Hello,

We make handling components for small assembly machines and sell them through dealers. More and more of their customers pick up trays, frames and wide housings, which a short-stroke gripper cannot span. Please design a wide-opening pneumatic parallel gripper for us: two fingers that move 20 mm each, 40 mm in all, and keep the part centred.

It handles parts up to 140 g. At 0.5 MPa it must grip with 14 N, from outside or from inside a part, on jaws that reach 40 mm below the body. The air is unlubricated, at 0.1 to 0.6 MPa, and the gripper must still move at the lowest pressure. It runs 40 cycles a minute at -10 to 60 °C and repeats within ±0.1 mm.

It has to fit existing machines and jaws:
- Mounting face on top: four M4 threads on 52 x 34 mm, a centring recess 18 H9 and 1.5 mm deep, a 3 mm dowel hole and slot 34 mm apart, and two through holes for M4 screws, 54 mm apart.
- Front: two M5 ports to ISO 16030, 39 mm apart. Rear: two M4 threads, 42 mm apart. All lie 9 mm below the mounting face.
- Fingers: inner faces 78 mm apart closed and 118 mm open; two M4 jaw threads in each, 20 mm apart, 39 mm below the mounting face.
- Both sides: slots for our magnetic switches, 5.6 mm wide at the mouth, 6.4 mm inside, 4.5 mm deep.

Fully open it may measure 160 x 50 x 52 mm. It often rides on a small robot, so keep it under 400 g.

We expect to sell about 4,000 a year. This is an upper-middle product: cost matters, but leaks and early wear would cost us more with our dealers. They should be able to renew the shaft seals with hand tools.

Regards

# The design

**What 14 N on a long jaw asks for**

The grip acts 40 mm below the body, about 50 mm below any shaft low in the body. That puts 14 x 50.5 = 707 N mm of tilt on each finger, so guidance decides the layout as much as thrust does.

An 8 mm bore with a 6 mm rod has 22 mm² and gives 11 N at 0.5 MPa, which is too little. A 10 mm bore has π/4 x (10² - 6²) = 50.3 mm² and gives 25.1 N. A rod through both ends keeps that area the same in both directions, so inside and outside grips are equal.

**Fitting the cylinders between fingers that close to 78 mm**

Each finger gets its own cylinder. Placed end to end, each would need 16 mm of piston with bumpers, 20 mm of stroke and at least one end cover of 15.5 mm. Two make 103 mm, and the fingers must close to 78. Stacked one above the other, they add about 14 mm of height, and the gripper grows to 60 mm against 52.

Side by side they fit. The rods lie at y = ±10, 20.5 mm below the top, in a body 67 x 44 x 31 mm.

One larger cylinder could drive both fingers through a gear. But each finger needs a second guide shaft anyway, and half of the thrust would then pass through the teeth on every grip. With two cylinders, the teeth carry only the difference between the fingers.

**Keeping the fingers centred**

The upper guide shaft of each finger is a round rack, and both racks mesh with one pinion between them. A slotted lever is the cheaper link. At 9.1 mm offset and ±10 mm of travel its arm reaches 13.5 mm, so it sweeps 27 mm and will not go in through the 18 mm centring recess. The pinion does, and its cover sits below the part of the recess that the customer uses.

Module 0.6 and 22 teeth give a pitch radius of 6.6 mm. The even count lets one rack design serve both sides. Fifteen gaps reach 13.9 mm from the middle one. The mesh needs 13.8 mm, and at full travel the bushes come within 15.

If one piston stalls at 0.6 MPa, the other puts 50.3 x 0.6 = 30 N through the teeth. Tooth stress is then about 30 / (3.2 x 0.6 x 0.33) = 47 MPa. Both racks push the pinion the same way, so its axle takes 60 N. That bends the 4 mm foot with 60 x 3 / 6.5 = 28 MPa, even without help from the cover.

**Four shafts in eight bushes**

All shafts are 5.96 mm stainless 303, running in steel-backed acetal bushes. The bushes are 51 mm apart on the rods and 55 mm on the racks, and every shaft stays in both over the whole stroke. The tilt loads them with 2 x 707 / 53 = 27 N in all. At a friction of 0.15 that costs 4 N. Of the 25.1 N, 7 N is then left for seal drag before the grip falls below 14 N.

With the fingers open, plain shafts that share the tilt let the jaw point move about 0.08 mm. Shafts of 5 mm would double that.

**Pistons clamped between two rod halves**

A one-piece through rod would need the piston fixed to it by a ring or a weld. Instead, two halves enter one reamed bore in the piston, which keeps them in line. An M3 stud pulls their collars against it. At 0.6 N m it gives about 0.6 / (0.2 x 0.003) = 1,000 N, or 56 MPa in the piston's hub and about 170 MPa on the seats under the collars, so the piston is stainless too. A ring magnet on the hub is there to work the customer's switches. TPU bumpers in the rods' necks meet the end covers at both ends of travel.

Each end cover carries a bush and a shaft seal. At 0.6 MPa the air pushes it outward with 0.6 x π/4 x (12² - 6²) = 51 N, against a retaining ring.

**Feeding four chambers from two ports**

Hoses between the cylinders would snag, so the air crosses over inside the body. Two 2.4 mm galleries run along the underside, one for each circuit. Short risers and slanted drillings join them to the cylinders, and ten pressed steel balls close the drill mouths. The valleys beside the centre land give the slanted drills a wall to start from.

Each port has a 0.6 mm orifice, which limits how hard the pistons meet their stops. At 100 mm/s the pistons draw 2 x 50.3 x 100 = 10 cm³/s, only 36 m/s through the orifice. Throttles outside set the working speed.

The price is thin walls: 0.8 mm between a gallery and a mounting hole, and 0.6 mm behind each port's floor.

**Holding the fingers**

Each finger hangs on two M4 stems with sunk nuts. The limit of 160 mm leaves 21 mm outside each finger face, and finger, nut and stem use 12. At 1.2 N m a nut pulls with about 1,500 N. On the shaft's own shoulder, 5.46 mm over a hole chamfered to 4.8, that is about 280 MPa, above the yield of 6063-T6, so a hardened washer spreads it to 25 MPa. The rated grip bends the finger with 2 MPa at its step and about 3 MPa at the nut recesses.

The racks are not keyed. A fork holds their flats upright while the nuts are tightened. The closed fingers stop 5.5 mm from the body, which leaves room for a spanner on the rods' flats.

**Making 4,000 a year**

Body and fingers are sawn from 6063-T6 extrusions and milled. The body's section brings the switch slots and valleys with it, so only holes and faces remain to be cut. Die casting would need a costly tool, and its pores could leak into the passages. Hard anodising gives the cylinders a wearing surface. Their bores are cut 0.04 mm over size, because the coat closes them by 0.025.

Shafts, pistons and covers are turned from bar, and the shafts are then ground. The pinion is hobbed and case-hardened. Bumpers are moulded, and discs and shoulder washers blanked. Bushes, seals, O-rings, magnets, studs, balls, rings, spring washers and nuts are bought.

**Assembly and new seals**

1. Press in the balls, rack bushes and pinion axle, then fit the rack seals.
2. Build the pistons on their rods and slide them in. Fit covers, discs and rings.
3. Slide in the racks from opposite ends. Add the pinion, wave washer, cover and ring.
4. Fit the fingers and tighten them closed. Stick on the label.

Lithium grease goes in with the moving parts. For new shaft seals, a dealer takes off the fingers. The rod seals lie behind a ring and a disc. For the rack seals the pinion comes out first, then the racks; a shim sleeve shields the new lips from the teeth.

**Check against the brief**

- Stroke and finger gaps: met, 40 mm, 78 closed and 118 open.
- 14 N both ways at 40 mm: expected, but not shown yet. If seals and guides take a quarter of the thrust, 25.1 x 0.75 = 18.8 N a finger is left; with the 4 N of guide friction above and 3.6 N of seal drag it is 17.5 N. That drag is estimated at 0.1 MPa and rises with pressure; above 7 N the grip falls short. The real share is to be confirmed by test at 0.5 MPa.
- 140 g: not met on smooth jaws, and too close to call on rubber-lined ones. With a jaw friction of 0.1 the grip holds 2 x 14 x 0.1 = 2.8 N against a weight of 1.4 N, which leaves the robot about 1 g of upward acceleration. Gripper practice asks for about four times the weight, and the manual limits smooth jaws to 70 g, a limit that the buyer has yet to agree to. For heavier parts, a strip of 1 mm self-adhesive nitrile rubber is to come in the box, to be cut into pads for the customer's jaws; it isn't in the model yet. With an assumed friction of 0.2 the pads hold 2 x 14 x 0.2 = 5.6 N, against 5.5 N for four times 140 g. They take 2 mm off the gap between the jaws. Their friction, on dry and oily parts, and their wear are to be tested before release.
- Moving at 0.1 MPa: to be tested. Thrust is 5.0 N against an estimated 3.6 N of seal drag, a thin margin.
- 40 cycles a minute: met. Two strokes at 100 mm/s take 0.4 s of 1.5 s. Wear life is to be tested.
- ±0.1 mm: to be tested. Tooth and axle play allow ±0.045 mm of centring error, before bush play.
- -10 to 60 °C and unlubricated air: to be tested with the chosen seals and grease.
- Size: met, 142 x 44 x 46 mm open, against 160 x 50 x 52.
- Mass: met on an estimate of 345 g against 400, to be weighed.
- Mounting face: met, with M4 threads on 52 x 34 mm, a recess 18 H9 x 1.5, 3 mm dowel hole and slot 34 apart, and through holes 54 apart.
- Ports, rear threads and jaw threads: met, 39, 42 and 20 mm apart, and 9, 9 and 39 below the top.
- Switch slots: met, 5.6 mm at the mouth, 6.4 inside and 4.5 deep. Switching is to be tested with the customer's switches.
- Seal renewal with hand tools: open. All seal work needs the fork, and the rack seals also need the pinion out and a sleeve. Both tools must still be drawn and supplied to dealers.
- Cost: not costed; to be worked out for 4,000 a year before release.

Three more risks stay open. The grip fades when the air fails, as there is no spring or brake. The manual therefore calls for a pilot-operated check valve with a hand vent in each hose wherever a falling part could do harm. How long it holds a 140 g part, and whether the fingers still move at 0.1 MPa, are to be tested. Only clamping holds the racks' teeth square to the pinion, so a dealer needs the fork after seal work. And ten plugs are ten possible leaks, so every gripper is leak-tested.

design.py (build123d, millimetres) builds the pieces and their assembly, and ends with product, the parts list, where each made piece names the folder of its shop programs. Its other words: bodies: what moves as one, the first standing still; joins: how the copies of a body hold; joints: a tree, each at 0 in the pose drawn; flexible: thin and springy; stops: copies that meet at the end of a range; couples: gears, screws, belts and cables; order: each copy with the way it comes from, and how far; show: about six seconds of the product at work; stands: false if it is held, hung or bolted down; mounted: what a wall, door or bench holds; yearly: how many are made in a year; spec: the ratings, loads, sizes and flows of such a product; drives: what moves each axis; tools: tool points with their payload.

FILE: design.py
"""Wide-opening parallel air gripper: two 10 mm cylinders, 40 mm stroke, fingers centred by two racks and a pinion."""

from math import acos, cos, degrees, pi, radians, sin, sqrt, tan

from build123d import *


# Stroke
open_gap = 118
stroke = 20  # each finger
closed_length = 108  # over the free shaft ends
finger_x = open_gap / 2
mid_stroke_x = finger_x - stroke / 2

# Body section; a drop is measured down from the top face
overall_height = 46
body_length, body_width, body_height = 67, 44, 31
body_end, body_side = body_length / 2, body_width / 2
top_radius, corner_radius, lip_radius = 0.8, 0.4, 0.3
edge_break = 0.3
switch_drops = (17, 25.5)
switch_mouth, switch_width, switch_depth, switch_lip = 5.6, 6.4, 4.5, 0.9
land_width, valley_width = 14, 30
valley_depth, valley_radius = 4, 0.6

# Shaft axes
rack_y, rack_drop = 9.1, 8
rod_y, rod_drop = 10, 20.5

# ISO metric coarse threads. A thread's stated depth is full thread: the tap goes deeper by its lead, and the drill deeper again.
pitch = {3: 0.5, 4: 0.7, 5: 0.8}
tap_drill = {3: 2.5, 4: 3.3, 5: 4.2}
tap_lead, chip_room = {3: 2.5, 4: 2.5, 5: 1.5}, 1.5  # in pitches; the ports take a bottoming tap
drill_point = 140
mouth_chamfer = 0.3

# Mounting faces
mount_thread = 4
top_pitch_x, top_pitch_y = 52, 34
top_thread_depth = 8
through_pitch, through_d, through_sink_d = 54, 4.5, 5.7
dowel_d, dowel_depth, dowel_slot = 3, 3, 4  # 3 H9, for ISO 2338 dowels
side_drop = 9
rear_pitch, rear_thread_depth = 42, 5

# Air ports and passages
port_thread = 5  # ISO 16030 M5 x 0.8 ports, for push-in fittings
port_pitch = 39
port_thread_depth = 4.5  # for studs up to 4 long
orifice_d = 0.6  # it limits the speed at which the pistons meet their stops
feed_y = -15
feed_d, feed_lean, feed_length = 1.2, 9, 16.5  # it leans inward, to pass between the port's floor and the rack way
riser_y = 4.6
riser_d, riser_length = 2, 9
gallery_y, gallery_drop = 4.25, 27
gallery_d = 2.4  # drilled and plugged at both ends instead of one, as a drill reaches 14 diameters
opening_x, closing_x = port_pitch / 2, 22.5  # risers at +x, slanted drillings at -x
slant_drop, slant_spot_d = 29.3, 2.3  # its mouth in the wall of the centre land
slant_d, slant_angle, slant_length = 2, 35, 14.5  # its drill reaches past the underside within 14 diameters
slant_spot = slant_spot_d / 2 * tan(radians(slant_angle))  # spotted this deep, the mouth is a full cone that leads the ball in
ball_d, gallery_ball_d, slant_ball_d = 2.5, 3, 2.2  # each seals metal on metal, on the band that it presses into its seat
ball_press, ball_sunk, ball_chamfer = 0.05, 0.05, 0.15  # in reamed seats, just under the face
seat_run_on, ream_stock, ream_run_out = 0.55, 0.15, 0.5  # a seat is reamed this far past its ball's middle
slant_ball_depth = 0.75  # under the spotted mouth; a punch with a stop presses the ball to the end of its seat
slant_seat_depth = slant_ball_depth + sqrt(slant_ball_d**2 - slant_d**2) / 2

# Cylinders
bore_d = 10  # H9, burnished to Ra 0.4
relief_d, relief_depth = 10.8, 16  # all air holes open here, where the piston seal passes without touching
relief_chamfer, bore_lead_angle = 0.2, 30  # a cone leads the seal from the relief into the bore
mouth_d = 12
mouth_depth = 8  # the cover lies so deep that its dust lip stays on the round of the tail rod, behind the flats
end_ring_groove_d, end_ring_groove_width, end_ring_land = 12.6, 0.7, 1.9  # for a JV 12 inverted ring
end_ring_bore, end_ring_thickness, end_ring_gap, end_ring_eye_d, end_ring_eye_angle = 9.4, 0.6, 2.5, 0.8, 25
disc_d, disc_bore, disc_thickness = 11.8, 6.6, 0.5

# Guides and seals, the same on all four shafts
bush_bore, bush_d, bush_length = 6, 7, 5  # as fitted
bush_press = 0.035  # a free bush is this much larger, outside and inside
shaft_d = bush_bore - 0.04
shaft_way_d = 6.3  # behind each bush; the step is the shoulder that it is pressed onto
seal_d, seal_width, seal_room, seal_lip = 9, 2.2, 2.3, 0.2
pressure_lip, dust_lip = 0.1, 0.05  # how far the free lips stand into the shaft
rack_mouth_d, rack_mouth_depth = 8, 1.2
rack_seal_floor = body_end - rack_mouth_depth - seal_room

# Rod cover; z = 0 is the shoulder that it sits on. Its pilot centres it in the cylinder's relief.
cover_d = mouth_d - 0.12
cover_pilot_d, cover_pilot, cover_pilot_lead = relief_d - 0.05, 2.7, 1  # the bush swells the pilot by 0.015
cover_seat_x = body_end - mouth_depth
end_ring_z = mouth_depth - end_ring_land - end_ring_groove_width
cover_play = 0.05
cover_head = end_ring_z - disc_thickness - cover_play
cover_nose_d, cover_nose = 9, 7.5  # the ring gap round the nose leads the air to the piston
cord_d, cord_groove_depth, cord_groove_width = 1, 0.8, 1.3  # 1 mm O-rings
cover_groove_z = 1

# Piston; z = 0 is its middle, +z points to the finger
bumper_d, bumper_bore, bumper_thickness = 8.5, 5, 1.5
vent_width, vent_depth = 1, 0.3  # they let the air under a seated bumper
piston_half = cover_seat_x - cover_nose - stroke / 2 - bumper_thickness
piston_d = bore_d - 0.2
piston_groove_d, piston_groove_width, piston_groove_z = 7, 1.8, -0.5
piston_seal_d, piston_seal_width, piston_seal_radius, piston_seal_waist = 10.25, 1.4, 0.6, 0.7  # free; squeezed 7%
gasket_land = 1.3
magnet_d, magnet_bore, magnet_length = 9.5, 7, 3
hub_d, hub_length = magnet_bore - 0.1, magnet_length + 0.15
seat_d, seat_bore = 9.8, 6

# Through rod: both halves are piloted in the piston's one reamed bore, and a stud draws their collars against it
collar_length, collar_recess_d = 1.5, 6.3
spigot_bore, spigot_gap = 5, 0.4
spigot_d = spigot_bore - 0.015
spigot_chamfer, spigot_lead = 0.2, 0.5  # a flat lead-in for the gasket
collar_z = piston_half - collar_length
hub_end = -collar_z
spigot_length = collar_z - spigot_gap / 2
spigot_root = bumper_thickness + collar_length  # from the end of the running length
spigot_tip = spigot_root + spigot_length
stud_thread, stud_length, stud_sink_d = 3, 12, 3.2  # tightened to 0.6 N m in a vee block; the joined rod runs true within 0.02
stud_thread_depth = 6.5

# Shafts, of cold-drawn bar; z = 0 is the shoulder at the finger, or on the tail rod the end of the running length at the bumper
shaft_length = closed_length / 2 + finger_x - stroke
stem_thread, stem_length, stem_thread_length = 4, 12, 7  # the nuts are tightened to 1.2 N m, against a spanner on the flats
stem_chamfer = 0.5
shaft_lead, shaft_lead_length = 0.25, 0.7  # at both ends, a 20 degree cone that starts inside the seals' lips
flats_across, flats_length, flats_collar, tail_flats_length = 5, 3.5, 2, 2
flats_ramp, flats_radius = 30, 2  # the flats run out on ramps, which the lips climb
rod_length = mid_stroke_x - piston_half - bumper_thickness
tail_length = shaft_length - mid_stroke_x - piston_half - bumper_thickness

# Rack and pinion; an even tooth count lets one rack design serve both sides
module, pinion_teeth, pressure_angle = 0.6, 22, 20
rack_gaps, backlash = 15, 0.03  # thinning of each member
pitch_radius = module * pinion_teeth / 2
tooth_pitch = pi * module
rack_pitch_line = rack_y - pitch_radius
pinion_d = module * (pinion_teeth + 2)
pinion_face, pinion_bore, pinion_hub_d, pinion_hub = 5, 5, 8, 0.5
pocket_d = 15
pocket_depth = rack_drop + pinion_face / 2 + pinion_hub
axle_d, axle_length = pinion_bore - 0.03, 7.4
axle_hole_d, axle_foot, axle_hole_depth = 4, 3.5, 4
axle_pilot_d, axle_pilot_depth = 3.8, 4.6
axle_foot_d = axle_hole_d + 0.04

# Pinion cover and its ring
recess_d, recess_depth = 18, 1.5  # 18 H9 centring recess
ring_groove_d, ring_groove_width, ring_thickness = 19, 1.1, 1  # DIN 472, 18 x 1
ring_bore, ring_offset, ring_lug_d, ring_eye_d, ring_eye_radius, ring_eye_angle, ring_gap = 15.4, 0.4, 3.8, 2, 7.3, 30, 3.8
lid_d, lid_thickness = recess_d - 0.05, 1
lid_boss_d, lid_boss, lid_seat_depth = 9, 1.7, 1.9  # 0.3 of end play over pinion and axle
lid_seat_d = pinion_bore + 0.01  # with room for the nickel
wave_d, wave_bore, wave_thickness, waves = 17.7, 15.1, 0.2, 3
wave_free, wave_fitted = 0.8, 0.5  # it presses the cover up against the ring
lid_drop = recess_depth + ring_thickness
ledge_depth = lid_drop + lid_thickness + wave_fitted

# The body's hard coat closes a hole by its own thickness. These fits are cut over size, and end 0.015 over nominal, within H9.
hard_coat = 0.025
coat_room = hard_coat + 0.015
bore_cut, relief_cut, mouth_cut, recess_cut, dowel_cut = (size + coat_room for size in (bore_d, relief_d, mouth_d, recess_d, dowel_d))
bore_lead = (relief_cut - bore_cut) / 2 / tan(radians(bore_lead_angle))

# Finger; its origin is the middle of the tip's inner edge
finger_width, finger_height, finger_thickness = 34, 45.5, 10
step_height, step_thickness = 15, 7
jaw_thread, jaw_pitch, jaw_height = 4, 20, 7
passing_d, nut_recess_d = 8, 12
stem_hole_d, nut_recess_depth = 4.2, 4
washer_d, washer_bore, washer_thickness = 10, 4.3, 1.4
washer_recess_d = washer_d + 0.2
spring_washer_d, spring_washer_bore, spring_washer_thickness, spring_washer_height = 9, 4.3, 1, 1.2  # DIN 6796 M4, 1.3 high when free
nut_across, nut_hex, nut_height = 7, 2.8, 3.8
nut_crown_d, nut_crown_radius, nut_leaf_d = 6.7, 0.4, 5.5
rack_z, rod_z = overall_height - rack_drop, overall_height - rod_drop
held_shafts = [(-rack_y, rack_z), (rod_y, rod_z)]
passing_shafts = [(rack_y, rack_z), (-rod_y, rod_z)]

label_length, label_height, label_thickness, label_radius, label_drop = 16, 10.5, 0.1, 0.5, 7.2

ON_END = (Align.CENTER, Align.CENTER, Align.MIN)
SUNK = (Align.CENTER, Align.CENTER, Align.MAX)


def point_length(d, angle=drill_point):
    return d / 2 / tan(radians(angle / 2))


def drill(d, depth, sink_d=None, angle=drill_point):
    """The room of a drilled hole, down from z = 0: full size to depth, then the drill's point; sink_d countersinks it."""
    mouth = [(sink_d / 2, 0), (d / 2, (d - sink_d) / 2)] if sink_d else [(d / 2, 0)]
    with BuildPart(mode=Mode.PRIVATE) as room:
        with BuildSketch(Plane.XZ):
            Polygon((0, 0), *mouth, (d / 2, -depth), (0, -depth - point_length(d, angle)), align=None)
        revolve(axis=Axis.Z)
    return room.part


def countersink(d):
    """What a lead-in chamfer takes off the mouth of a hole."""
    return drill(d, 2 * mouth_chamfer, d + 2 * mouth_chamfer, 180)


def tap_depth(thread, thread_depth):
    """Where the tap's tip stops, to leave that much full thread."""
    return thread_depth + tap_lead[thread] * pitch[thread]


def tap_drill_depth(thread, thread_depth):
    return tap_depth(thread, thread_depth) + chip_room * pitch[thread]


def tapped(thread, thread_depth, angle=drill_point, sink_d=None):
    """The room of a countersunk blind hole with that much full thread."""
    threaded = drill(thread, tap_depth(thread, thread_depth), sink_d or thread + 2 * mouth_chamfer, 180)
    return threaded + drill(tap_drill[thread], tap_drill_depth(thread, thread_depth), angle=angle)


def ball_seat(d, depth):
    """The room of the reamed seat for a ball plug whose middle lies at that depth."""
    seat, reamed = d - ball_press, depth + seat_run_on
    return drill(seat, reamed, seat + 2 * ball_chamfer, 180) + drill(seat - ream_stock, reamed + ream_run_out, angle=118)


def rim(part, radius, z):
    """The round edge of that radius at that height."""
    rounds = part.edges().filter_by(GeomType.CIRCLE)
    return rounds.filter_by(lambda e: abs(e.radius - radius) < 1e-4 and abs(e.arc_center.Z - z) < 1e-4)


def slant_plane(x, side):
    """At the spotted mouth of a slanted drilling, with z pointing out of the centre land."""
    outward = (0, side * cos(radians(slant_angle)), -sin(radians(slant_angle)))
    return Plane((x, side * land_width / 2, -slant_drop), x_dir=(1, 0, 0), z_dir=outward).offset(-slant_spot)


# Opening: port at +x, near cylinder's +x end, riser, near gallery, slanted drilling, far cylinder's -x end.
# Closing: port at -x, near cylinder's -x end, slanted drilling, far gallery, riser, far cylinder's +x end.
feeds = [(-port_pitch / 2, feed_y), (port_pitch / 2, feed_y)]
risers = [(opening_x, -riser_y), (closing_x, riser_y)]
slants = [slant_plane(-opening_x, -1), slant_plane(-closing_x, 1)]
ball_depth, gallery_ball_depth = ball_d / 2 + ball_sunk, gallery_ball_d / 2 + ball_sunk
port_depth = tap_drill_depth(port_thread, port_thread_depth)
orifice_depth = body_side + feed_y + side_drop * tan(radians(feed_lean)) - feed_d / 4  # it ends once it is fully open to the feed
end_faces = [Plane((s * body_end, 0, 0), x_dir=(0, s, 0), z_dir=(s, 0, 0)) for s in (1, -1)]


def body_section():
    """The extruded section, across the stroke: four switch grooves, and two valleys beside the centre land."""
    with BuildSketch(mode=Mode.PRIVATE) as section:
        Rectangle(body_width, body_height, align=(Align.CENTER, Align.MAX))
        fillet(section.vertices().group_by(Axis.Y)[-1], top_radius)
        fillet(section.vertices().group_by(Axis.Y)[0], corner_radius)
        undercut = (switch_width - switch_mouth) / 2
        half = [(body_side, switch_mouth / 2), (body_side - switch_lip, switch_mouth / 2),
                (body_side - switch_lip - undercut, switch_width / 2), (body_side - switch_depth, switch_width / 2)]
        with BuildSketch(mode=Mode.PRIVATE) as grooves:
            with Locations(*[(0, -drop) for drop in switch_drops]):
                Polygon(*half, *[(y, -z) for y, z in reversed(half)], align=None)
            Polygon((land_width / 2, -body_height), (valley_width / 2, -body_height), (land_width / 2, valley_depth - body_height), align=None)
            mirror(about=Plane.YZ)
        add(grooves.sketch, mode=Mode.SUBTRACT)

        def at(y, z=None):
            return section.vertices().filter_by(lambda v: abs(abs(v.X) - y) < 1e-4 and (z is None or abs(v.Y - z) < 1e-4))

        fillet(at(land_width / 2, valley_depth - body_height), valley_radius)
        fillet(at(land_width / 2, -body_height) + at(valley_width / 2) + at(body_side - switch_depth), corner_radius)
        fillet(at(body_side).filter_by_position(Axis.Y, 1 - body_height, -1), lip_radius)
    return section.sketch


def make_body():
    with BuildPart() as body:
        # Outer block with broken end edges, trimmed to the extruded section
        with BuildSketch(Plane.YZ) as block:
            Rectangle(body_width, body_height, align=(Align.CENTER, Align.MAX))
            fillet(block.vertices().group_by(Axis.Y)[-1], top_radius)
        extrude(amount=body_end, both=True)
        chamfer(body.edges().filter_by(lambda e: abs(abs(e.center().X) - body_end) < 1e-4), edge_break)
        extrude(Plane.YZ * body_section(), amount=body_length, both=True, mode=Mode.INTERSECT)

        # Half a cylinder: cover seat, relief, lead-in, bore and ring groove
        with BuildPart(mode=Mode.PRIVATE) as cylinder:
            with BuildSketch(Plane.XZ):
                Polygon((0, 0), (mouth_cut / 2 + mouth_chamfer, 0), (mouth_cut / 2, -mouth_chamfer), (mouth_cut / 2, -mouth_depth),
                        (relief_cut / 2 + relief_chamfer, -mouth_depth), (relief_cut / 2, -mouth_depth - relief_chamfer),
                        (relief_cut / 2, -relief_depth), (bore_cut / 2, -relief_depth - bore_lead),
                        (bore_cut / 2, -body_end), (0, -body_end), align=None)
                with Locations((0, -end_ring_land)):
                    Rectangle(end_ring_groove_d / 2, end_ring_groove_width, align=(Align.MIN, Align.MAX))
            revolve(axis=Axis.Z)

        # Half a rack way: mouth, seal groove, and the bush's seat with its shoulder
        with BuildPart(mode=Mode.PRIVATE) as rack_way:
            floor = rack_seal_floor - body_end
            with BuildSketch(Plane.XZ):
                Polygon((0, 0), (rack_mouth_d / 2 + mouth_chamfer, 0), (rack_mouth_d / 2, -mouth_chamfer), (rack_mouth_d / 2, -rack_mouth_depth),
                        (seal_d / 2, -rack_mouth_depth), (seal_d / 2, floor), (bush_d / 2 + mouth_chamfer, floor), (bush_d / 2, floor - mouth_chamfer),
                        (bush_d / 2, floor - bush_length), (shaft_way_d / 2, floor - bush_length),
                        (shaft_way_d / 2, -body_end), (0, -body_end), align=None)
            revolve(axis=Axis.Z)

        for face in end_faces:
            with Locations(face):
                with Locations((-rod_y, -rod_drop), (rod_y, -rod_drop)):
                    add(cylinder.part, mode=Mode.SUBTRACT)
                with Locations((-rack_y, -rack_drop), (rack_y, -rack_drop)):
                    add(rack_way.part, mode=Mode.SUBTRACT)
                with Locations((-gallery_y, -gallery_drop), (gallery_y, -gallery_drop)):
                    Hole(gallery_d / 2, body_end)
                    add(ball_seat(gallery_ball_d, gallery_ball_depth), mode=Mode.SUBTRACT)

        # Pinion pocket, ring groove and axle hole
        add(drill(recess_cut, ledge_depth, recess_cut + 2 * mouth_chamfer, 180), mode=Mode.SUBTRACT)
        Hole(pocket_d / 2, pocket_depth)
        with Locations((0, 0, -recess_depth)):
            Cylinder(ring_groove_d / 2, ring_groove_width, align=SUNK, mode=Mode.SUBTRACT)
        with Locations((0, 0, -pocket_depth)):
            add(drill(axle_hole_d, axle_hole_depth, axle_hole_d + 2 * mouth_chamfer, 180) + drill(axle_pilot_d, axle_pilot_depth), mode=Mode.SUBTRACT)

        # Top face: threads, through holes, dowel hole and slot
        with GridLocations(top_pitch_x, top_pitch_y, 2, 2):
            add(tapped(mount_thread, top_thread_depth), mode=Mode.SUBTRACT)
        with GridLocations(through_pitch, 0, 2, 1):
            CounterSinkHole(through_d / 2, through_sink_d / 2, body_height, 90)
        with BuildSketch():
            with Locations((0, top_pitch_y / 2)):
                Circle(dowel_cut / 2)
            with Locations((0, -top_pitch_y / 2)):
                SlotOverall(dowel_slot + coat_room, dowel_cut, rotation=90)
        extrude(amount=-dowel_depth, mode=Mode.SUBTRACT)
        chamfer(body.edges(Select.LAST).group_by(Axis.Z)[-1], mouth_chamfer)

        # Rear threads
        with Locations(Plane((0, body_side, -side_drop), x_dir=(-1, 0, 0), z_dir=(0, 1, 0))):
            with GridLocations(rear_pitch, 0, 2, 1):
                add(tapped(mount_thread, rear_thread_depth), mode=Mode.SUBTRACT)

        # Ports, each with its orifice into a feed that runs down to the near cylinder
        with Locations(Plane((0, -body_side, -side_drop), x_dir=(1, 0, 0), z_dir=(0, -1, 0))):
            with GridLocations(port_pitch, 0, 2, 1):
                add(tapped(port_thread, port_thread_depth, 180), mode=Mode.SUBTRACT)
                Hole(orifice_d / 2, orifice_depth)
        with Locations(*feeds):
            add(ball_seat(ball_d, ball_depth) + Rot(feed_lean, 0, 0) * drill(feed_d, feed_length, angle=118), mode=Mode.SUBTRACT)

        # Underside: risers, slanted drillings, and the mouths of the through holes
        underside = Plane((0, 0, -body_height), x_dir=(1, 0, 0), z_dir=(0, 0, -1))
        with Locations(underside):
            with Locations(*[(x, -y) for x, y in risers]):
                add(drill(riser_d, riser_length, angle=118) + ball_seat(ball_d, ball_depth), mode=Mode.SUBTRACT)
            with GridLocations(through_pitch, 0, 2, 1):
                add(countersink(through_d), mode=Mode.SUBTRACT)
        with Locations(*slants):
            add(Pos(0, 0, slant_spot_d) * drill(slant_spot_d, slant_spot_d, angle=118), mode=Mode.SUBTRACT)
            add(drill(slant_ball_d - ball_press, slant_seat_depth, angle=180) + drill(slant_d, slant_length, angle=118), mode=Mode.SUBTRACT)
    return body.part


def finger_section():
    """The stepped extrusion, as (thickness, height) corners."""
    return [(0, 0), (step_thickness, 0), (step_thickness, step_height), (finger_thickness, step_height), (finger_thickness, finger_height), (0, finger_height)]


def make_finger():
    with BuildPart() as finger:
        with BuildSketch(Plane.XZ):
            Polygon(*finger_section(), align=None)
        extrude(amount=finger_width / 2, both=True)
        step_root = finger.edges().filter_by(Axis.Y).sort_by_distance((step_thickness, 0, step_height))[0]
        chamfer(finger.edges() - [step_root], edge_break)

        # Outer face: nut recesses, and the holes that the other finger's shafts pass
        with Locations(Plane.YZ.offset(finger_thickness)):
            with Locations(*held_shafts):
                add(drill(nut_recess_d, nut_recess_depth, nut_recess_d + 2 * mouth_chamfer, 180), mode=Mode.SUBTRACT)
                Hole(stem_hole_d / 2, finger_thickness)
            with Locations(*passing_shafts):
                CounterSinkHole(passing_d / 2, passing_d / 2 + mouth_chamfer, finger_thickness, 90)
        with Locations(Plane.YZ.offset(step_thickness)):
            with Locations((-jaw_pitch / 2, jaw_height), (jaw_pitch / 2, jaw_height)):
                CounterSinkHole(jaw_thread / 2, jaw_thread / 2 + mouth_chamfer, step_thickness, 90)

        # Inner face: washer recesses and chamfers
        with Locations(Plane((0, 0, 0), x_dir=(0, -1, 0), z_dir=(-1, 0, 0))):
            with Locations(*[(-y, z) for y, z in held_shafts]):
                add(drill(washer_recess_d, washer_thickness, washer_recess_d + 2 * mouth_chamfer, 180), mode=Mode.SUBTRACT)
                with Locations((0, 0, -washer_thickness)):
                    add(countersink(stem_hole_d), mode=Mode.SUBTRACT)
            with Locations(*[(-y, z) for y, z in passing_shafts]):
                add(countersink(passing_d), mode=Mode.SUBTRACT)
            with Locations((-jaw_pitch / 2, jaw_height), (jaw_pitch / 2, jaw_height)):
                add(countersink(jaw_thread), mode=Mode.SUBTRACT)
    return finger.part


def flats_outline(top, length):
    """The cut for one spanner flat, from z = top downward, as (distance from the axis, z): ramp, flat, ramp."""
    rise = shaft_d - flats_across
    run = rise / tan(radians(flats_ramp))
    return [(flats_across / 2 + rise, top + run), (flats_across / 2, top), (flats_across / 2, top - length), (flats_across / 2 + rise, top - length - run)]


def spanner_flats(top, length):
    """What two flats take off a shaft."""
    with BuildPart(mode=Mode.PRIVATE) as flats:
        with BuildSketch(Plane.XZ) as cut:
            Polygon(*flats_outline(top, length), align=None)
            fillet(cut.vertices().group_by(Axis.X)[0], flats_radius)
            mirror(about=Plane.YZ)
        extrude(amount=shaft_d, both=True)
    return flats.part


def shaft(length, top_lead=True, bottom_lead=True):
    """The ground running length, down from z = 0, with a lead-in cone at the ends that go through a seal."""
    radius, start = shaft_d / 2, shaft_d / 2 - shaft_lead
    top = [(start, 0), (radius, -shaft_lead_length)] if top_lead else [(radius, 0)]
    bottom = [(radius, shaft_lead_length - length), (start, -length)] if bottom_lead else [(radius, -length)]
    with BuildPart(mode=Mode.PRIVATE) as bar:
        with BuildSketch(Plane.XZ):
            Polygon((0, 0), *top, *bottom, (0, -length), align=None)
        revolve(axis=Axis.Z)
    return bar.part


def make_rack():
    with BuildPart() as rack:
        add(shaft(shaft_length))
        Cylinder(stem_thread / 2, stem_length, align=ON_END)
        chamfer(rim(rack, stem_thread / 2, stem_length), stem_chamfer)
        add(spanner_flats(-flats_collar, flats_length), mode=Mode.SUBTRACT)

        # Teeth toward +x; the middle gap faces the pinion at half stroke
        flank = tan(radians(pressure_angle))
        half_gap = tooth_pitch / 4 + backlash / 2
        root, tip = -1.25 * module, module
        with BuildSketch(Plane.XZ):
            with Locations((rack_pitch_line, -mid_stroke_x)):
                with GridLocations(0, tooth_pitch, 1, rack_gaps):
                    Polygon((root, -half_gap - root * flank), (tip, -half_gap - tip * flank),
                            (tip, half_gap + tip * flank), (root, half_gap + root * flank), align=None)
        extrude(amount=shaft_d / 2, both=True, mode=Mode.SUBTRACT)
    return rack.part


def rod_spigot():
    """The end of a rod half, up from z = 0: the bumper's neck, the collar, then the spigot that enters the piston."""
    with BuildPart(mode=Mode.PRIVATE) as spigot:
        with BuildSketch(Plane.XZ):
            Polygon((0, 0), (bumper_bore / 2, 0), (bumper_bore / 2, bumper_thickness), (shaft_d / 2, bumper_thickness),
                    (shaft_d / 2, spigot_root), (spigot_d / 2, spigot_root), (spigot_d / 2, spigot_tip - spigot_lead),
                    (spigot_d / 2 - spigot_chamfer, spigot_tip), (0, spigot_tip), align=None)
        revolve(axis=Axis.Z)
    return spigot.part


def make_piston_rod():
    with BuildPart() as rod:
        add(shaft(rod_length, bottom_lead=False))
        with Locations(Plane((0, 0, -rod_length), z_dir=(0, 0, -1))):
            add(rod_spigot())
        Cylinder(stem_thread / 2, stem_length, align=ON_END)
        chamfer(rim(rod, stem_thread / 2, stem_length), stem_chamfer)
        add(spanner_flats(-flats_collar, flats_length), mode=Mode.SUBTRACT)
        with Locations(Plane((0, 0, -rod_length - spigot_tip), z_dir=(0, 0, -1))):
            add(tapped(stud_thread, stud_thread_depth, sink_d=stud_sink_d), mode=Mode.SUBTRACT)
    return rod.part


def make_tail_rod():
    with BuildPart() as rod:
        add(shaft(tail_length, top_lead=False))
        add(rod_spigot())
        add(spanner_flats(tail_flats_length - tail_length, flats_length), mode=Mode.SUBTRACT)
        with Locations((0, 0, spigot_tip)):
            add(tapped(stud_thread, stud_thread_depth, sink_d=stud_sink_d), mode=Mode.SUBTRACT)
    return rod.part


def make_piston():
    with BuildPart() as piston:
        flange_end = hub_end + hub_length
        with Locations((0, 0, piston_half)):
            Cylinder(piston_d / 2, piston_half - flange_end, align=SUNK)
            Cylinder(hub_d / 2, piston_half - hub_end, align=SUNK)
            CounterBoreHole(spigot_bore / 2, collar_recess_d / 2, collar_length)
        with BuildSketch(Plane.XZ):
            # Seal groove and gasket groove
            with Locations((piston_groove_d / 2, piston_groove_z)):
                Rectangle(piston_d, piston_groove_width, align=Align.MIN)
            with Locations((0, collar_z - gasket_land)):
                Rectangle(spigot_bore / 2 + cord_groove_depth, cord_groove_width, align=(Align.MIN, Align.MAX))
        revolve(axis=Axis.Z, mode=Mode.SUBTRACT)
        chamfer(rim(piston, piston_d / 2, piston_half) + rim(piston, collar_recess_d / 2, piston_half), edge_break)
        chamfer(rim(piston, hub_d / 2, hub_end) + rim(piston, spigot_bore / 2, hub_end) + rim(piston, spigot_bore / 2, collar_z), edge_break / 2)
    return piston.part


def ring(outside, bore, thickness):
    """A plain ring that stands on z = 0."""
    with BuildPart(mode=Mode.PRIVATE) as plain:
        with BuildSketch():
            Circle(outside / 2)
            Circle(bore / 2, mode=Mode.SUBTRACT)
        extrude(amount=thickness)
    return plain.part


def make_magnet_seat():
    with BuildPart() as seat:
        add(ring(seat_d, seat_bore, collar_length))
        chamfer(rim(seat, seat_d / 2, collar_length) + rim(seat, seat_bore / 2, collar_length), edge_break)
    return seat.part


def make_bumper():
    with BuildPart() as bumper:
        add(ring(bumper_d, bumper_bore, bumper_thickness))
        fillet(rim(bumper, bumper_d / 2, bumper_thickness), bumper_thickness / 3)
        with Locations((0, 0, bumper_thickness)):
            with PolarLocations(0, 2, 45, 180):
                Box(bore_d, vent_width, vent_depth, align=SUNK, mode=Mode.SUBTRACT)
    return bumper.part


def make_rod_cover():
    with BuildPart() as cover:
        seal_floor = cover_head - seal_room
        Cylinder(cover_d / 2, cover_head, align=ON_END)
        Cylinder(cover_pilot_d / 2, cover_pilot, align=SUNK)
        with Locations((0, 0, -cover_pilot)):
            Cone(cover_nose_d / 2, cover_pilot_d / 2, cover_pilot_lead, align=SUNK)
        Cylinder(cover_nose_d / 2, cover_nose, align=SUNK)
        Hole(shaft_way_d / 2)
        with Locations((0, 0, cover_head)):
            CounterBoreHole(bush_d / 2, seal_d / 2, seal_room, seal_room + bush_length)
        with Locations((0, 0, cover_groove_z)):
            add(ring(mouth_d, mouth_d - 2 * cord_groove_depth, cord_groove_width), mode=Mode.SUBTRACT)
        chamfer(rim(cover, cover_d / 2, cover_head) + rim(cover, cover_nose_d / 2, -cover_nose)
                + rim(cover, seal_d / 2, cover_head) + rim(cover, bush_d / 2, seal_floor), edge_break)
        chamfer(rim(cover, cover_d / 2, 0), edge_break / 2)
    return cover.part


def make_seal_disc():
    with BuildPart() as disc:
        Cylinder(disc_d / 2, disc_thickness, align=ON_END)
        Hole(disc_bore / 2)
    return disc.part


def make_shoulder_washer():
    with BuildPart() as washer:
        Cylinder(washer_d / 2, washer_thickness, align=ON_END)
        Hole(washer_bore / 2)
    return washer.part


def make_pinion():
    base_radius = pitch_radius * cos(radians(pressure_angle))
    root_radius, tip_radius = pitch_radius - 1.25 * module, pinion_d / 2

    def involute(radius):
        angle = acos(base_radius / radius)
        return tan(angle) - angle

    def flank_point(radius, side):
        half = (tooth_pitch / 2 - backlash) / 2 / pitch_radius + involute(pitch_radius) - involute(max(radius, base_radius))
        return radius * cos(half), side * radius * sin(half)

    radii = [base_radius + (tip_radius - base_radius) * k / 5 for k in range(6)]
    with BuildSketch(mode=Mode.PRIVATE) as tooth:
        with BuildLine():
            for side in (1, -1):
                Polyline((0, 0), flank_point(base_radius, side))
                Spline(*[flank_point(radius, side) for radius in radii])
            ThreePointArc(flank_point(tip_radius, -1), (tip_radius, 0), flank_point(tip_radius, 1))
        make_face()
    with BuildPart() as pinion:
        with BuildSketch(Plane.XY.offset(pinion_hub)):
            Circle(root_radius)
            with PolarLocations(0, pinion_teeth):
                add(tooth.sketch)
        extrude(amount=pinion_face)
        Cylinder(pinion_hub_d / 2, pinion_hub, align=ON_END)
        Hole(pinion_bore / 2)
        chamfer(rim(pinion, pinion_bore / 2, 0), edge_break)
    return pinion.part


def make_pinion_axle():
    with BuildPart() as axle:
        Cylinder(axle_d / 2, axle_length, align=ON_END)
        Cylinder(axle_foot_d / 2, axle_foot, align=SUNK)
        chamfer(rim(axle, axle_d / 2, axle_length) + rim(axle, axle_foot_d / 2, -axle_foot), edge_break)
    return axle.part


def make_pinion_cover():
    """z = 0 is the face that shows."""
    with BuildPart() as lid:
        underside = -lid_thickness - lid_boss
        Cylinder(lid_d / 2, lid_thickness, align=SUNK)
        Cylinder(lid_boss_d / 2, -underside, align=SUNK)
        with Locations((0, 0, underside)):
            Cylinder(lid_seat_d / 2, lid_seat_depth, align=ON_END, mode=Mode.SUBTRACT)
        chamfer(rim(lid, lid_seat_d / 2, underside) + rim(lid, lid_boss_d / 2, underside), edge_break)
        chamfer(rim(lid, lid_d / 2, -lid_thickness), edge_break / 2)
    return lid.part


def make_label():
    with BuildPart() as label:
        with BuildSketch():
            RectangleRounded(label_length, label_height, label_radius)
        extrude(amount=label_thickness)
    return label.part


# Bought parts


def make_bush():
    """Drawn free; its seat closes it, and leaves the shaft 0.04 of play or a little more."""
    with BuildPart() as bush:
        add(ring(bush_d + bush_press, bush_bore + bush_press, bush_length))
        chamfer(rim(bush, (bush_d + bush_press) / 2, 0), edge_break / 2)
    return bush.part


def make_shaft_seal():
    """A U-cup, open toward z = 0, with a dust lip at its back; drawn free, so the lips stand into shaft and groove."""
    inner, outer, lip = bush_bore / 2, seal_d / 2, seal_lip
    middle, waist = (inner + outer) / 2, seal_width / 2
    with BuildPart() as seal:
        with BuildSketch(Plane.XZ):
            Polygon((inner, 0), (inner + 2 * lip, 0), (middle - lip / 2, waist - lip), (middle + lip / 2, waist - lip), (outer - 2 * lip, 0),
                    (outer, 0), (outer + lip, 2 * lip), (outer, waist + lip), (outer, seal_width), (inner, seal_width),
                    (shaft_d / 2 - dust_lip, seal_width - lip), (inner + lip / 2, waist + lip), (shaft_d / 2 - pressure_lip, 2 * lip), align=None)
        revolve(axis=Axis.Z)
    return seal.part


def make_piston_seal():
    """Drawn free. Its waist gives, so that the crest presses only lightly on the bore."""
    height = (piston_seal_d - piston_groove_d) / 2
    with BuildPart() as seal:
        with BuildSketch(Plane.XZ):
            with Locations((piston_groove_d / 2 + height / 2, 0)):
                RectangleRounded(height, piston_seal_width, piston_seal_radius)
                with GridLocations(0, piston_seal_width, 1, 2):
                    Circle((piston_seal_width - piston_seal_waist) / 2, mode=Mode.SUBTRACT)
        revolve(axis=Axis.Z)
    return seal.part


def make_o_ring(bore):
    with BuildPart() as o_ring:
        Torus((bore + cord_d) / 2, cord_d / 2)
    return o_ring.part


def make_ball(d):
    with BuildPart() as ball:
        Sphere(d / 2)
    return ball.part


def make_magnet():
    with BuildPart() as magnet:
        add(ring(magnet_d, magnet_bore, magnet_length))
        chamfer(magnet.edges().filter_by(GeomType.CIRCLE), edge_break / 2)
    return magnet.part


def make_stud():
    with BuildPart() as stud:
        Cylinder(stud_thread / 2, stud_length, align=SUNK)
        chamfer(rim(stud, stud_thread / 2, -stud_length), edge_break)
    return stud.part


def make_end_ring():
    """Inverted internal ring, open toward +x."""
    with BuildPart() as end_ring:
        with BuildSketch():
            Circle(end_ring_groove_d / 2)
            Circle(end_ring_bore / 2, mode=Mode.SUBTRACT)
            Rectangle(end_ring_groove_d, end_ring_gap, align=(Align.MIN, Align.CENTER), mode=Mode.SUBTRACT)
            with PolarLocations((end_ring_bore + mouth_d) / 4, 2, -end_ring_eye_angle, 2 * end_ring_eye_angle, endpoint=True):
                Circle(end_ring_eye_d / 2, mode=Mode.SUBTRACT)
        extrude(amount=end_ring_thickness)
    return end_ring.part


def make_c_ring():
    """DIN 472 internal ring, open toward +x."""
    with BuildPart() as c_ring:
        with BuildSketch():
            Circle(ring_groove_d / 2)
            with Locations((ring_offset, 0)):
                Circle(ring_bore / 2, mode=Mode.SUBTRACT)
            with PolarLocations(ring_eye_radius, 2, -ring_eye_angle, 2 * ring_eye_angle, endpoint=True):
                Circle(ring_lug_d / 2)
                Circle(ring_eye_d / 2, mode=Mode.SUBTRACT)
            Rectangle(ring_groove_d, ring_gap, align=(Align.MIN, Align.CENTER), mode=Mode.SUBTRACT)
        extrude(amount=ring_thickness)
    return c_ring.part


def make_wave_washer():
    """Drawn at its free height."""
    rise = (wave_free - wave_thickness) / 2
    turns = [2 * pi * k / (8 * waves) for k in range(8 * waves)]
    rims = [Edge.make_spline([(d / 2 * cos(t), d / 2 * sin(t), rise * (1 + cos(waves * t))) for t in turns], periodic=True) for d in (wave_bore, wave_d)]
    with BuildPart() as washer:
        add(Solid.extrude(Face.make_surface_from_curves(*rims), (0, 0, wave_thickness)))
    return washer.part


def make_conical_washer():
    """At its height under the tightened nut."""
    rise = spring_washer_height - spring_washer_thickness
    with BuildPart() as washer:
        with BuildSketch(Plane.XZ):
            Polygon((spring_washer_bore / 2, rise), (spring_washer_d / 2, 0), (spring_washer_d / 2, spring_washer_thickness),
                    (spring_washer_bore / 2, spring_washer_height), align=None)
        revolve(axis=Axis.Z)
    return washer.part


def make_lock_nut():
    """All-metal lock nut: a friction leaf is rolled into its crown."""
    corner_d = nut_across / cos(radians(30))
    with BuildPart() as nut:
        Cylinder(corner_d / 2, nut_hex, align=ON_END)
        chamfer(nut.edges().filter_by(GeomType.CIRCLE), edge_break, (corner_d - nut_crown_d) / 3, reference=nut.faces().filter_by(GeomType.CYLINDER)[0])
        with BuildSketch():
            RegularPolygon(nut_across / 2, 6, major_radius=False)
        extrude(amount=nut_hex, mode=Mode.INTERSECT)
        Cylinder(nut_crown_d / 2, nut_height, align=ON_END)
        fillet(rim(nut, nut_crown_d / 2, nut_height), nut_crown_radius)
        with Locations((0, 0, nut_height)):
            CounterBoreHole(stem_thread / 2, nut_leaf_d / 2, edge_break, nut_height)
    return nut.part


if __name__ == "__main__":
    body, finger, rack, piston_rod, tail_rod = make_body(), make_finger(), make_rack(), make_piston_rod(), make_tail_rod()
    piston, magnet_seat, bumper, rod_cover, seal_disc = make_piston(), make_magnet_seat(), make_bumper(), make_rod_cover(), make_seal_disc()
    shoulder_washer, pinion, pinion_axle, pinion_cover, label = make_shoulder_washer(), make_pinion(), make_pinion_axle(), make_pinion_cover(), make_label()
    bush, shaft_seal, piston_seal, stud, lock_nut = make_bush(), make_shaft_seal(), make_piston_seal(), make_stud(), make_lock_nut()
    end_ring, c_ring, wave_washer = make_end_ring(), make_c_ring(), make_wave_washer()
    cover_o_ring, piston_gasket, ball, gallery_ball = make_o_ring(bore_d), make_o_ring(spigot_bore), make_ball(ball_d), make_ball(gallery_ball_d)
    slant_ball, magnet, spring_washer = make_ball(slant_ball_d), make_magnet(), make_conical_washer()

    def along(x, y, z):
        """A place whose z axis points out along +x."""
        return Location(Plane((x, y, z), x_dir=(0, 1, 0), z_dir=(1, 0, 0)))

    top = Pos(0, 0, overall_height)
    sides = [Rot(0, 0, 180), Rot(0, 0, 0)]  # left, right
    flip = Rot(180, 0, 0)
    racks = [side * along(finger_x, -rack_y, rack_z) for side in sides]
    rods = [side * along(finger_x, rod_y, rod_z) for side in sides]
    pistons = [rod * Pos(0, 0, -mid_stroke_x) for rod in rods]
    stems = [racks[0], rods[0], racks[1], rods[1]]
    covers = [side * along(cover_seat_x, y, rod_z) for side in sides for y in (rod_y, -rod_y)]
    guides = [side * along(rack_seal_floor, y, rack_z) for side in sides for y in (-rack_y, rack_y)]
    nut_floor = finger_thickness - nut_recess_depth
    pinion_angle = degrees(stroke / 2 / pitch_radius) - 90
    plugs = [*[Pos(x, y, -ball_depth) for x, y in feeds], *[Pos(x, y, ball_depth - body_height) for x, y in risers]]
    gallery_plugs = [Location(face) * Pos(y, -gallery_drop, -gallery_ball_depth) for face in end_faces for y in (-gallery_y, gallery_y)]

    assembly = Compound(children=[
        top * body,  # Body-1
        *[top * place * ball for place in plugs],  # Ball plug
        *[top * Location(slant.offset(-slant_ball_depth)) * slant_ball for slant in slants],  # Slant plug
        *[top * place * gallery_ball for place in gallery_plugs],  # Gallery plug
        *[place * Pos(0, 0, -bush_length) * bush for place in guides],  # Rack bush
        *[place * shaft_seal for place in guides],  # Rack seal
        *[place * rod_cover for place in covers],  # Rod cover
        *[place * Pos(0, 0, cover_head - seal_room - bush_length) * bush for place in covers],  # Rod bush
        *[place * Pos(0, 0, cover_head - seal_room) * shaft_seal for place in covers],  # Rod seal
        *[place * Pos(0, 0, cover_groove_z + cord_groove_width / 2) * cover_o_ring for place in covers],  # Cover O-ring
        *[place * Pos(0, 0, cover_head) * seal_disc for place in covers],  # Seal disc
        *[place * Pos(0, 0, end_ring_z) * Rot(0, 0, -90) * end_ring for place in covers],  # End ring
        *[place * piston_rod for place in rods],  # Piston rod
        *[place * Pos(0, 0, -piston_half - bumper_thickness) * tail_rod for place in pistons],  # Tail rod
        *[place * Pos(0, 0, stud_length / 2) * stud for place in pistons],  # Stud
        *[place * piston for place in pistons],  # Piston
        *[place * Pos(0, 0, piston_groove_z + piston_groove_width / 2) * piston_seal for place in pistons],  # Piston seal
        *[place * Pos(0, 0, collar_z - gasket_land - cord_groove_width / 2) * piston_gasket for place in pistons],  # Piston gasket
        *[place * Pos(0, 0, hub_end + hub_length - magnet_length) * magnet for place in pistons],  # Magnet
        *[place * Pos(0, 0, hub_end) * flip * magnet_seat for place in pistons],  # Magnet seat
        *[place * turn * Pos(0, 0, piston_half) * bumper for place in pistons for turn in (Rot(0, 0, 0), flip)],  # Bumper
        *[place * rack for place in racks],  # Rack
        top * Pos(0, 0, -pocket_depth) * pinion_axle,  # Pinion axle-1
        top * Pos(0, 0, -pocket_depth) * Rot(0, 0, pinion_angle) * pinion,  # Pinion-1
        top * Pos(0, 0, -ledge_depth - (wave_free - wave_fitted) / 2) * wave_washer,  # Wave washer-1
        top * Pos(0, 0, -lid_drop) * pinion_cover,  # Pinion cover-1
        top * Pos(0, 0, -lid_drop) * c_ring,  # C ring-1
        *[side * Pos(finger_x, 0, 0) * finger for side in sides],  # Finger
        *[place * shoulder_washer for place in stems],  # Shoulder washer
        *[place * Pos(0, 0, nut_floor) * spring_washer for place in stems],  # Conical washer
        *[place * Pos(0, 0, nut_floor + spring_washer_height) * lock_nut for place in stems],  # Lock nut
        top * Pos(0, -body_side, -label_drop) * Rot(90, 0, 0) * label,  # Label-1
    ])


def thread(male, d, start, end):
    return {"male": male, "d": d, "pitch": pitch[d], "from": [0, 0, start], "to": [0, 0, end]}


def put(way, travel, *copies):
    return {"put": list(copies), "from": list(way), "travel": travel}


def finger_group(n):
    """All that moves with finger n: 1 is the left one, 2 the right."""
    once = ["Finger", "Rack", "Piston rod", "Tail rod", "Stud", "Piston", "Piston seal", "Piston gasket", "Magnet", "Magnet seat"]
    twice = ["Bumper", "Shoulder washer", "Conical washer", "Lock nut"]
    return [f"{name}-{n}" for name in once] + [f"{name}-{k}" for name in twice for k in (2 * n - 1, 2 * n)]


def piston_steps(n, out, back):
    return [
        {"group": f"piston rod {n}", "steps": [{"put": [f"Piston rod-{n}"]}, put(back, 20, f"Stud-{n}"), put(back, 20, f"Bumper-{2 * n - 1}")]},
        {"group": f"tail rod {n}", "steps": [{"put": [f"Tail rod-{n}"]}, put(out, 10, f"Bumper-{2 * n}"), put(out, 10, f"Magnet seat-{n}")]},
        {"group": f"piston {n}", "steps": [
            {"put": [f"Piston-{n}"]}, put(out, 8, f"Piston gasket-{n}"), put(back, 10, f"Piston seal-{n}"), put(back, 8, f"Magnet-{n}"),
            put(out, 20, f"@piston rod {n}"), put(back, 12, f"@tail rod {n}")]},
        put(out, 100, f"@piston {n}"),
    ]


def cover_steps(n, out, back):
    return [
        {"group": f"cover {n}", "steps": [
            {"put": [f"Rod cover-{n}"]}, put(out, 12, f"Rod bush-{n}"), put(out, 6, f"Rod seal-{n}"), put(back, 12, f"Cover O-ring-{n}")]},
        put(out, 60, f"@cover {n}"),  # pushed by a tube that bears on the cover and on the seal's back
        put(out, 45, f"Seal disc-{n}"), put(out, 45, f"End ring-{n}"),
    ]


def finger_steps(n, out):
    """The nuts are tightened with the fingers closed. A fork that stands on the body's top face holds the rack's flats
    upright meanwhile, within half a degree, and so its teeth square to the pinion."""
    pair = (2 * n - 1, 2 * n)
    return [put(out, 16, *[f"Shoulder washer-{k}" for k in pair]), put(out, 16, f"Finger-{n}"),
            put(out, 10, *[f"Conical washer-{k}" for k in pair]), put(out, 10, *[f"Lock nut-{k}" for k in pair])]


LEFT, RIGHT, UP, DOWN = (-1, 0, 0), (1, 0, 0), (0, 0, 1), (0, 0, -1)
stem = thread(True, stem_thread, stem_length - stem_thread_length, stem_length)
stud_tapped = tap_depth(stud_thread, stud_thread_depth)

# Air, 1 to 6 bar from a 5/2 valve outside, is the only supply: there are no cables or boards.
# At 1 bar a piston gives 5 N; greased, its seal drags about 2 N, and each of the finger's four shaft seals 0.4 N.
piston_area = pi / 4 * (bore_d**2 - bush_bore**2)
rated_bar, most_bar, efficiency = 5, 6, 0.75  # under full pressure and grip, seals and guides take a quarter of the thrust
rated_force, peak_force = (round(piston_area * bar / 10 * efficiency, 1) for bar in (rated_bar, most_bar))
grip_force, grip_distance = 14, 40
finger_speed = 100  # as set by the exhaust throttles outside
travel_per_degree = radians(pitch_radius)
jaw_point = [-finger_x, 0, jaw_height]
chamber_x = (opening_x + closing_x) / 2
chamber_z = rod_z + (cover_nose_d + relief_d) / 4


def flow(port_side, cylinder_y, end_side):
    """From a port to the ring gap at one end of one cylinder."""
    return {"of": "air", "bar": most_bar, "bore": orifice_d, "in": [port_side * port_pitch / 2, 1 - body_side, overall_height - side_drop],
            "out": [end_side * chamber_x, cylinder_y, chamber_z]}


product = {
    "name": "Wide-opening parallel air gripper, 10 mm bore, 40 mm stroke",
    "yearly": 4000,
    "pieces": {
        # Only press seats and threads are masked; cylinders, cover seats, recess and dowel holes take the hard coat, and have room for it
        "Body": {"folder": "body", "material": "aluminium 6063-T6", "finish": "anodised aluminium"},
        "Finger": {"folder": "finger", "material": "aluminium 6063-T6", "finish": "anodised aluminium"},
        "Rack": {"folder": "rack", "material": "stainless steel 303", "finish": "stainless steel", "threads": [stem]},
        "Piston rod": {"folder": "piston_rod", "material": "stainless steel 303", "finish": "stainless steel",
                       "threads": [stem, thread(False, stud_thread, -rod_length - spigot_tip, stud_tapped - rod_length - spigot_tip)]},
        "Tail rod": {"folder": "tail_rod", "material": "stainless steel 303", "finish": "stainless steel",
                     "threads": [thread(False, stud_thread, spigot_tip, spigot_tip - stud_tapped)]},
        "Piston": {"folder": "piston", "material": "stainless steel 303", "finish": "stainless steel"},
        "Magnet seat": {"folder": "magnet_seat", "material": "aluminium 6061-T6", "finish": "aluminium"},
        "Bumper": {"folder": "bumper", "material": "TPU", "finish": "#c9a24a rubber"},
        "Rod cover": {"folder": "rod_cover", "material": "aluminium 6061-T6", "finish": "aluminium"},
        "Seal disc": {"folder": "seal_disc", "material": "steel DC01", "finish": "nickel"},
        "Shoulder washer": {"folder": "shoulder_washer", "material": "stainless steel 420", "finish": "blackened steel"},
        "Pinion": {"folder": "pinion", "material": "case-hardening steel 16MnCr5", "finish": "steel"},
        "Pinion axle": {"folder": "pinion_axle", "material": "stainless steel 420", "finish": "stainless steel"},
        "Pinion cover": {"folder": "pinion_cover", "material": "free-cutting steel 11SMnPb30", "finish": "nickel"},
        "Label": {"folder": "label", "material": "PET", "finish": "white plastic"},
        "Ball plug": {"bought": "BALL 2.5"},
        "Slant plug": {"bought": f"BALL {slant_ball_d}"},
        "Gallery plug": {"bought": "BALL 3"},
        "Rack bush": {"bought": "wrapped bush 6x7x5, steel-backed acetal", "material": "steel", "finish": "bronze", "grams": 0.3},
        "Rod bush": {"bought": "wrapped bush 6x7x5, steel-backed acetal", "material": "steel", "finish": "bronze", "grams": 0.3},
        "Rack seal": {"bought": "pneumatic rod seal with dust lip 6x9x2.2, NBR", "material": "rubber NBR", "finish": "black rubber", "grams": 0.1},
        "Rod seal": {"bought": "pneumatic rod seal with dust lip 6x9x2.2, NBR", "material": "rubber NBR", "finish": "black rubber", "grams": 0.1},
        "Piston seal": {"bought": "low-friction pneumatic piston seal 10x7x1.4, waisted, NBR", "material": "rubber NBR", "finish": "black rubber", "grams": 0.1},
        "Cover O-ring": {"bought": "ORING 10x1", "material": "rubber NBR"},
        "Piston gasket": {"bought": "ORING 5x1", "material": "rubber NBR"},
        "Magnet": {"bought": "ring magnet 9.5x7x3, neodymium, nickel-plated", "material": "neodymium", "finish": "nickel", "grams": 0.7},
        "Stud": {"bought": "ROD M3x12"},
        "End ring": {"bought": "inverted internal retaining ring JV 12 x 0.6", "material": "spring steel", "finish": "blackened steel", "grams": 0.2, "flexible": True},
        "C ring": {"bought": "internal retaining ring DIN 472 18 x 1", "material": "spring steel", "finish": "blackened steel", "grams": 0.7, "flexible": True},
        "Wave washer": {"bought": "wave washer 17.7x15.1x0.2, three waves, free height 0.8", "material": "spring steel", "finish": "blackened steel", "grams": 0.1, "flexible": True},
        "Conical washer": {"bought": "conical spring washer DIN 6796 M4", "material": "spring steel", "finish": "nickel", "grams": 0.4},
        "Lock nut": {"bought": "all-metal lock nut M4 (U-nut)", "material": "steel", "finish": "zinc steel", "grams": 0.8,
                     "threads": [thread(False, stem_thread, 0, nut_height - edge_break)]},
    },
    "bodies": {"frame": ["Body-1"], "left finger": finger_group(1), "right finger": finger_group(2), "pinion": ["Pinion-1"]},
    "joins": [
        *[[f"{name}-{n}", "Body-1", "press"] for name in ("Ball plug", "Gallery plug", "Rack bush") for n in range(1, 5)],
        *[[f"Slant plug-{n}", "Body-1", "press"] for n in (1, 2)],
        *[[f"Rod bush-{n}", f"Rod cover-{n}", "press"] for n in range(1, 5)],
        *[[f"End ring-{n}", "Body-1", "snap"] for n in range(1, 5)],
        ["C ring-1", "Body-1", "snap"],
        ["Pinion axle-1", "Body-1", "press"],
        ["Label-1", "Body-1", "glue"],
    ],
    "joints": [
        {"name": "left finger", "type": "slide", "on": "frame", "moves": "left finger", "at": [0, -rod_y, rod_z], "axis": LEFT, "range": [-stroke, 0]},
        {"name": "pinion", "type": "hinge", "on": "frame", "moves": "pinion", "at": [0, 0, rack_z], "axis": UP, "range": [-stroke / travel_per_degree, 0]},
        {"name": "right finger", "type": "slide", "on": "frame", "moves": "right finger", "at": [0, rod_y, rod_z], "axis": RIGHT, "range": [-stroke, 0]},
    ],
    "couples": [
        {"follows": "pinion", "drive": "left finger", "ratio": 1 / travel_per_degree, "between": ["Pinion-1", "Rack-1"]},
        {"follows": "right finger", "drive": "pinion", "ratio": travel_per_degree, "between": ["Rack-2", "Pinion-1"]},
    ],
    "stops": [
        {"joint": "left finger", "at": 0, "between": ["Bumper-1", "Rod cover-1"]},
        {"joint": "left finger", "at": -stroke, "between": ["Bumper-2", "Rod cover-4"]},
        {"joint": "right finger", "at": 0, "between": ["Bumper-3", "Rod cover-3"]},
        {"joint": "right finger", "at": -stroke, "between": ["Bumper-4", "Rod cover-2"]},
    ],
    # One degree of freedom: each finger has its own cylinder, and both are fed from the same two ports
    "drives": [
        {"joint": "left finger", "by": ["Body-1", "Piston-1"], "rated": rated_force, "peak": peak_force, "speed": finger_speed, "brake": False},
        {"joint": "right finger", "by": ["Body-1", "Piston-2"], "rated": rated_force, "peak": peak_force, "speed": finger_speed, "brake": False},
    ],
    "tools": [{"on": "Finger-1", "at": jaw_point, "payload_kg": 0.14}],
    "order": [
        {"put": ["Body-1"]},
        put(UP, 5, "Ball plug-1", "Ball plug-2"),
        put(DOWN, 5, "Ball plug-3", "Ball plug-4"),
        put(slants[0].z_dir, 12, "Slant plug-1"),
        put(slants[1].z_dir, 12, "Slant plug-2"),
        put(RIGHT, 5, "Gallery plug-1", "Gallery plug-2"),
        put(LEFT, 5, "Gallery plug-3", "Gallery plug-4"),
        put(LEFT, 12, "Rack bush-1", "Rack bush-2"),
        put(RIGHT, 12, "Rack bush-3", "Rack bush-4"),
        put(UP, 18, "Pinion axle-1"),
        # From here on all goes in with No. 2 lithium grease, which lasts its life: bores, seals, bushes, shafts, axle and teeth
        put(LEFT, 6, "Rack seal-1", "Rack seal-2"),
        put(RIGHT, 6, "Rack seal-3", "Rack seal-4"),
        *piston_steps(1, LEFT, RIGHT), *piston_steps(2, RIGHT, LEFT),
        *cover_steps(1, LEFT, RIGHT), *cover_steps(2, LEFT, RIGHT), *cover_steps(3, RIGHT, LEFT), *cover_steps(4, RIGHT, LEFT),
        put(LEFT, 75, "Rack-1"),  # free end first, teeth inward; a shim sleeve in the seal, up to the bush, shields its lips
        put(RIGHT, 75, "Rack-2"),
        put(UP, 14, "Pinion-1"),  # its pocket is half filled with the grease
        put(UP, 8, "Wave washer-1"),
        put(UP, 8, "Pinion cover-1"),
        put(UP, 6, "C ring-1"),
        *finger_steps(1, LEFT), *finger_steps(2, RIGHT),
        put((0, -1, 0), 5, "Label-1"),
    ],
    "show": [
        {"move": {"left finger": -stroke}, "seconds": 1.2}, {"move": {"left finger": -stroke}, "seconds": 0.6},
        {"move": {"left finger": 0}, "seconds": 1.2}, {"move": {"left finger": 0}, "seconds": 0.6},
        {"move": {"left finger": -stroke}, "seconds": 0.75}, {"move": {"left finger": -stroke}, "seconds": 0.6},
        {"move": {"left finger": 0}, "seconds": 0.75},
    ],
    "stands": False,  # in use the body is bolted to a machine, which also guards the closing fingers
    "mounted": ["Body-1"],
    "spec": {
        "size": [open_gap + 2 * stem_length, body_width, overall_height],
        "grams": 345,
        "mates": [["Body-1", "M5"], ["Body-1", "M4"], ["Finger-1", "M4"], ["Finger-2", "M4"]],
        "work": [{"drive": "left finger", "by": "fluid", "out": "right finger", "travel": stroke, "newtons": grip_force, "rated": rated_force}],
        "loads": [{"in": "Body-1", "bar": most_bar}, {"on": "Finger-1", "newtons": peak_force, "way": LEFT, "at": jaw_point},
                  {"on": "Finger-2", "newtons": grip_force, "way": RIGHT, "at": [finger_x, 0, step_height - grip_distance]}],
        "flows": [flow(-1, -rod_y, -1), flow(-1, rod_y, 1), flow(1, -rod_y, 1), flow(1, rod_y, -1)],
    },
}
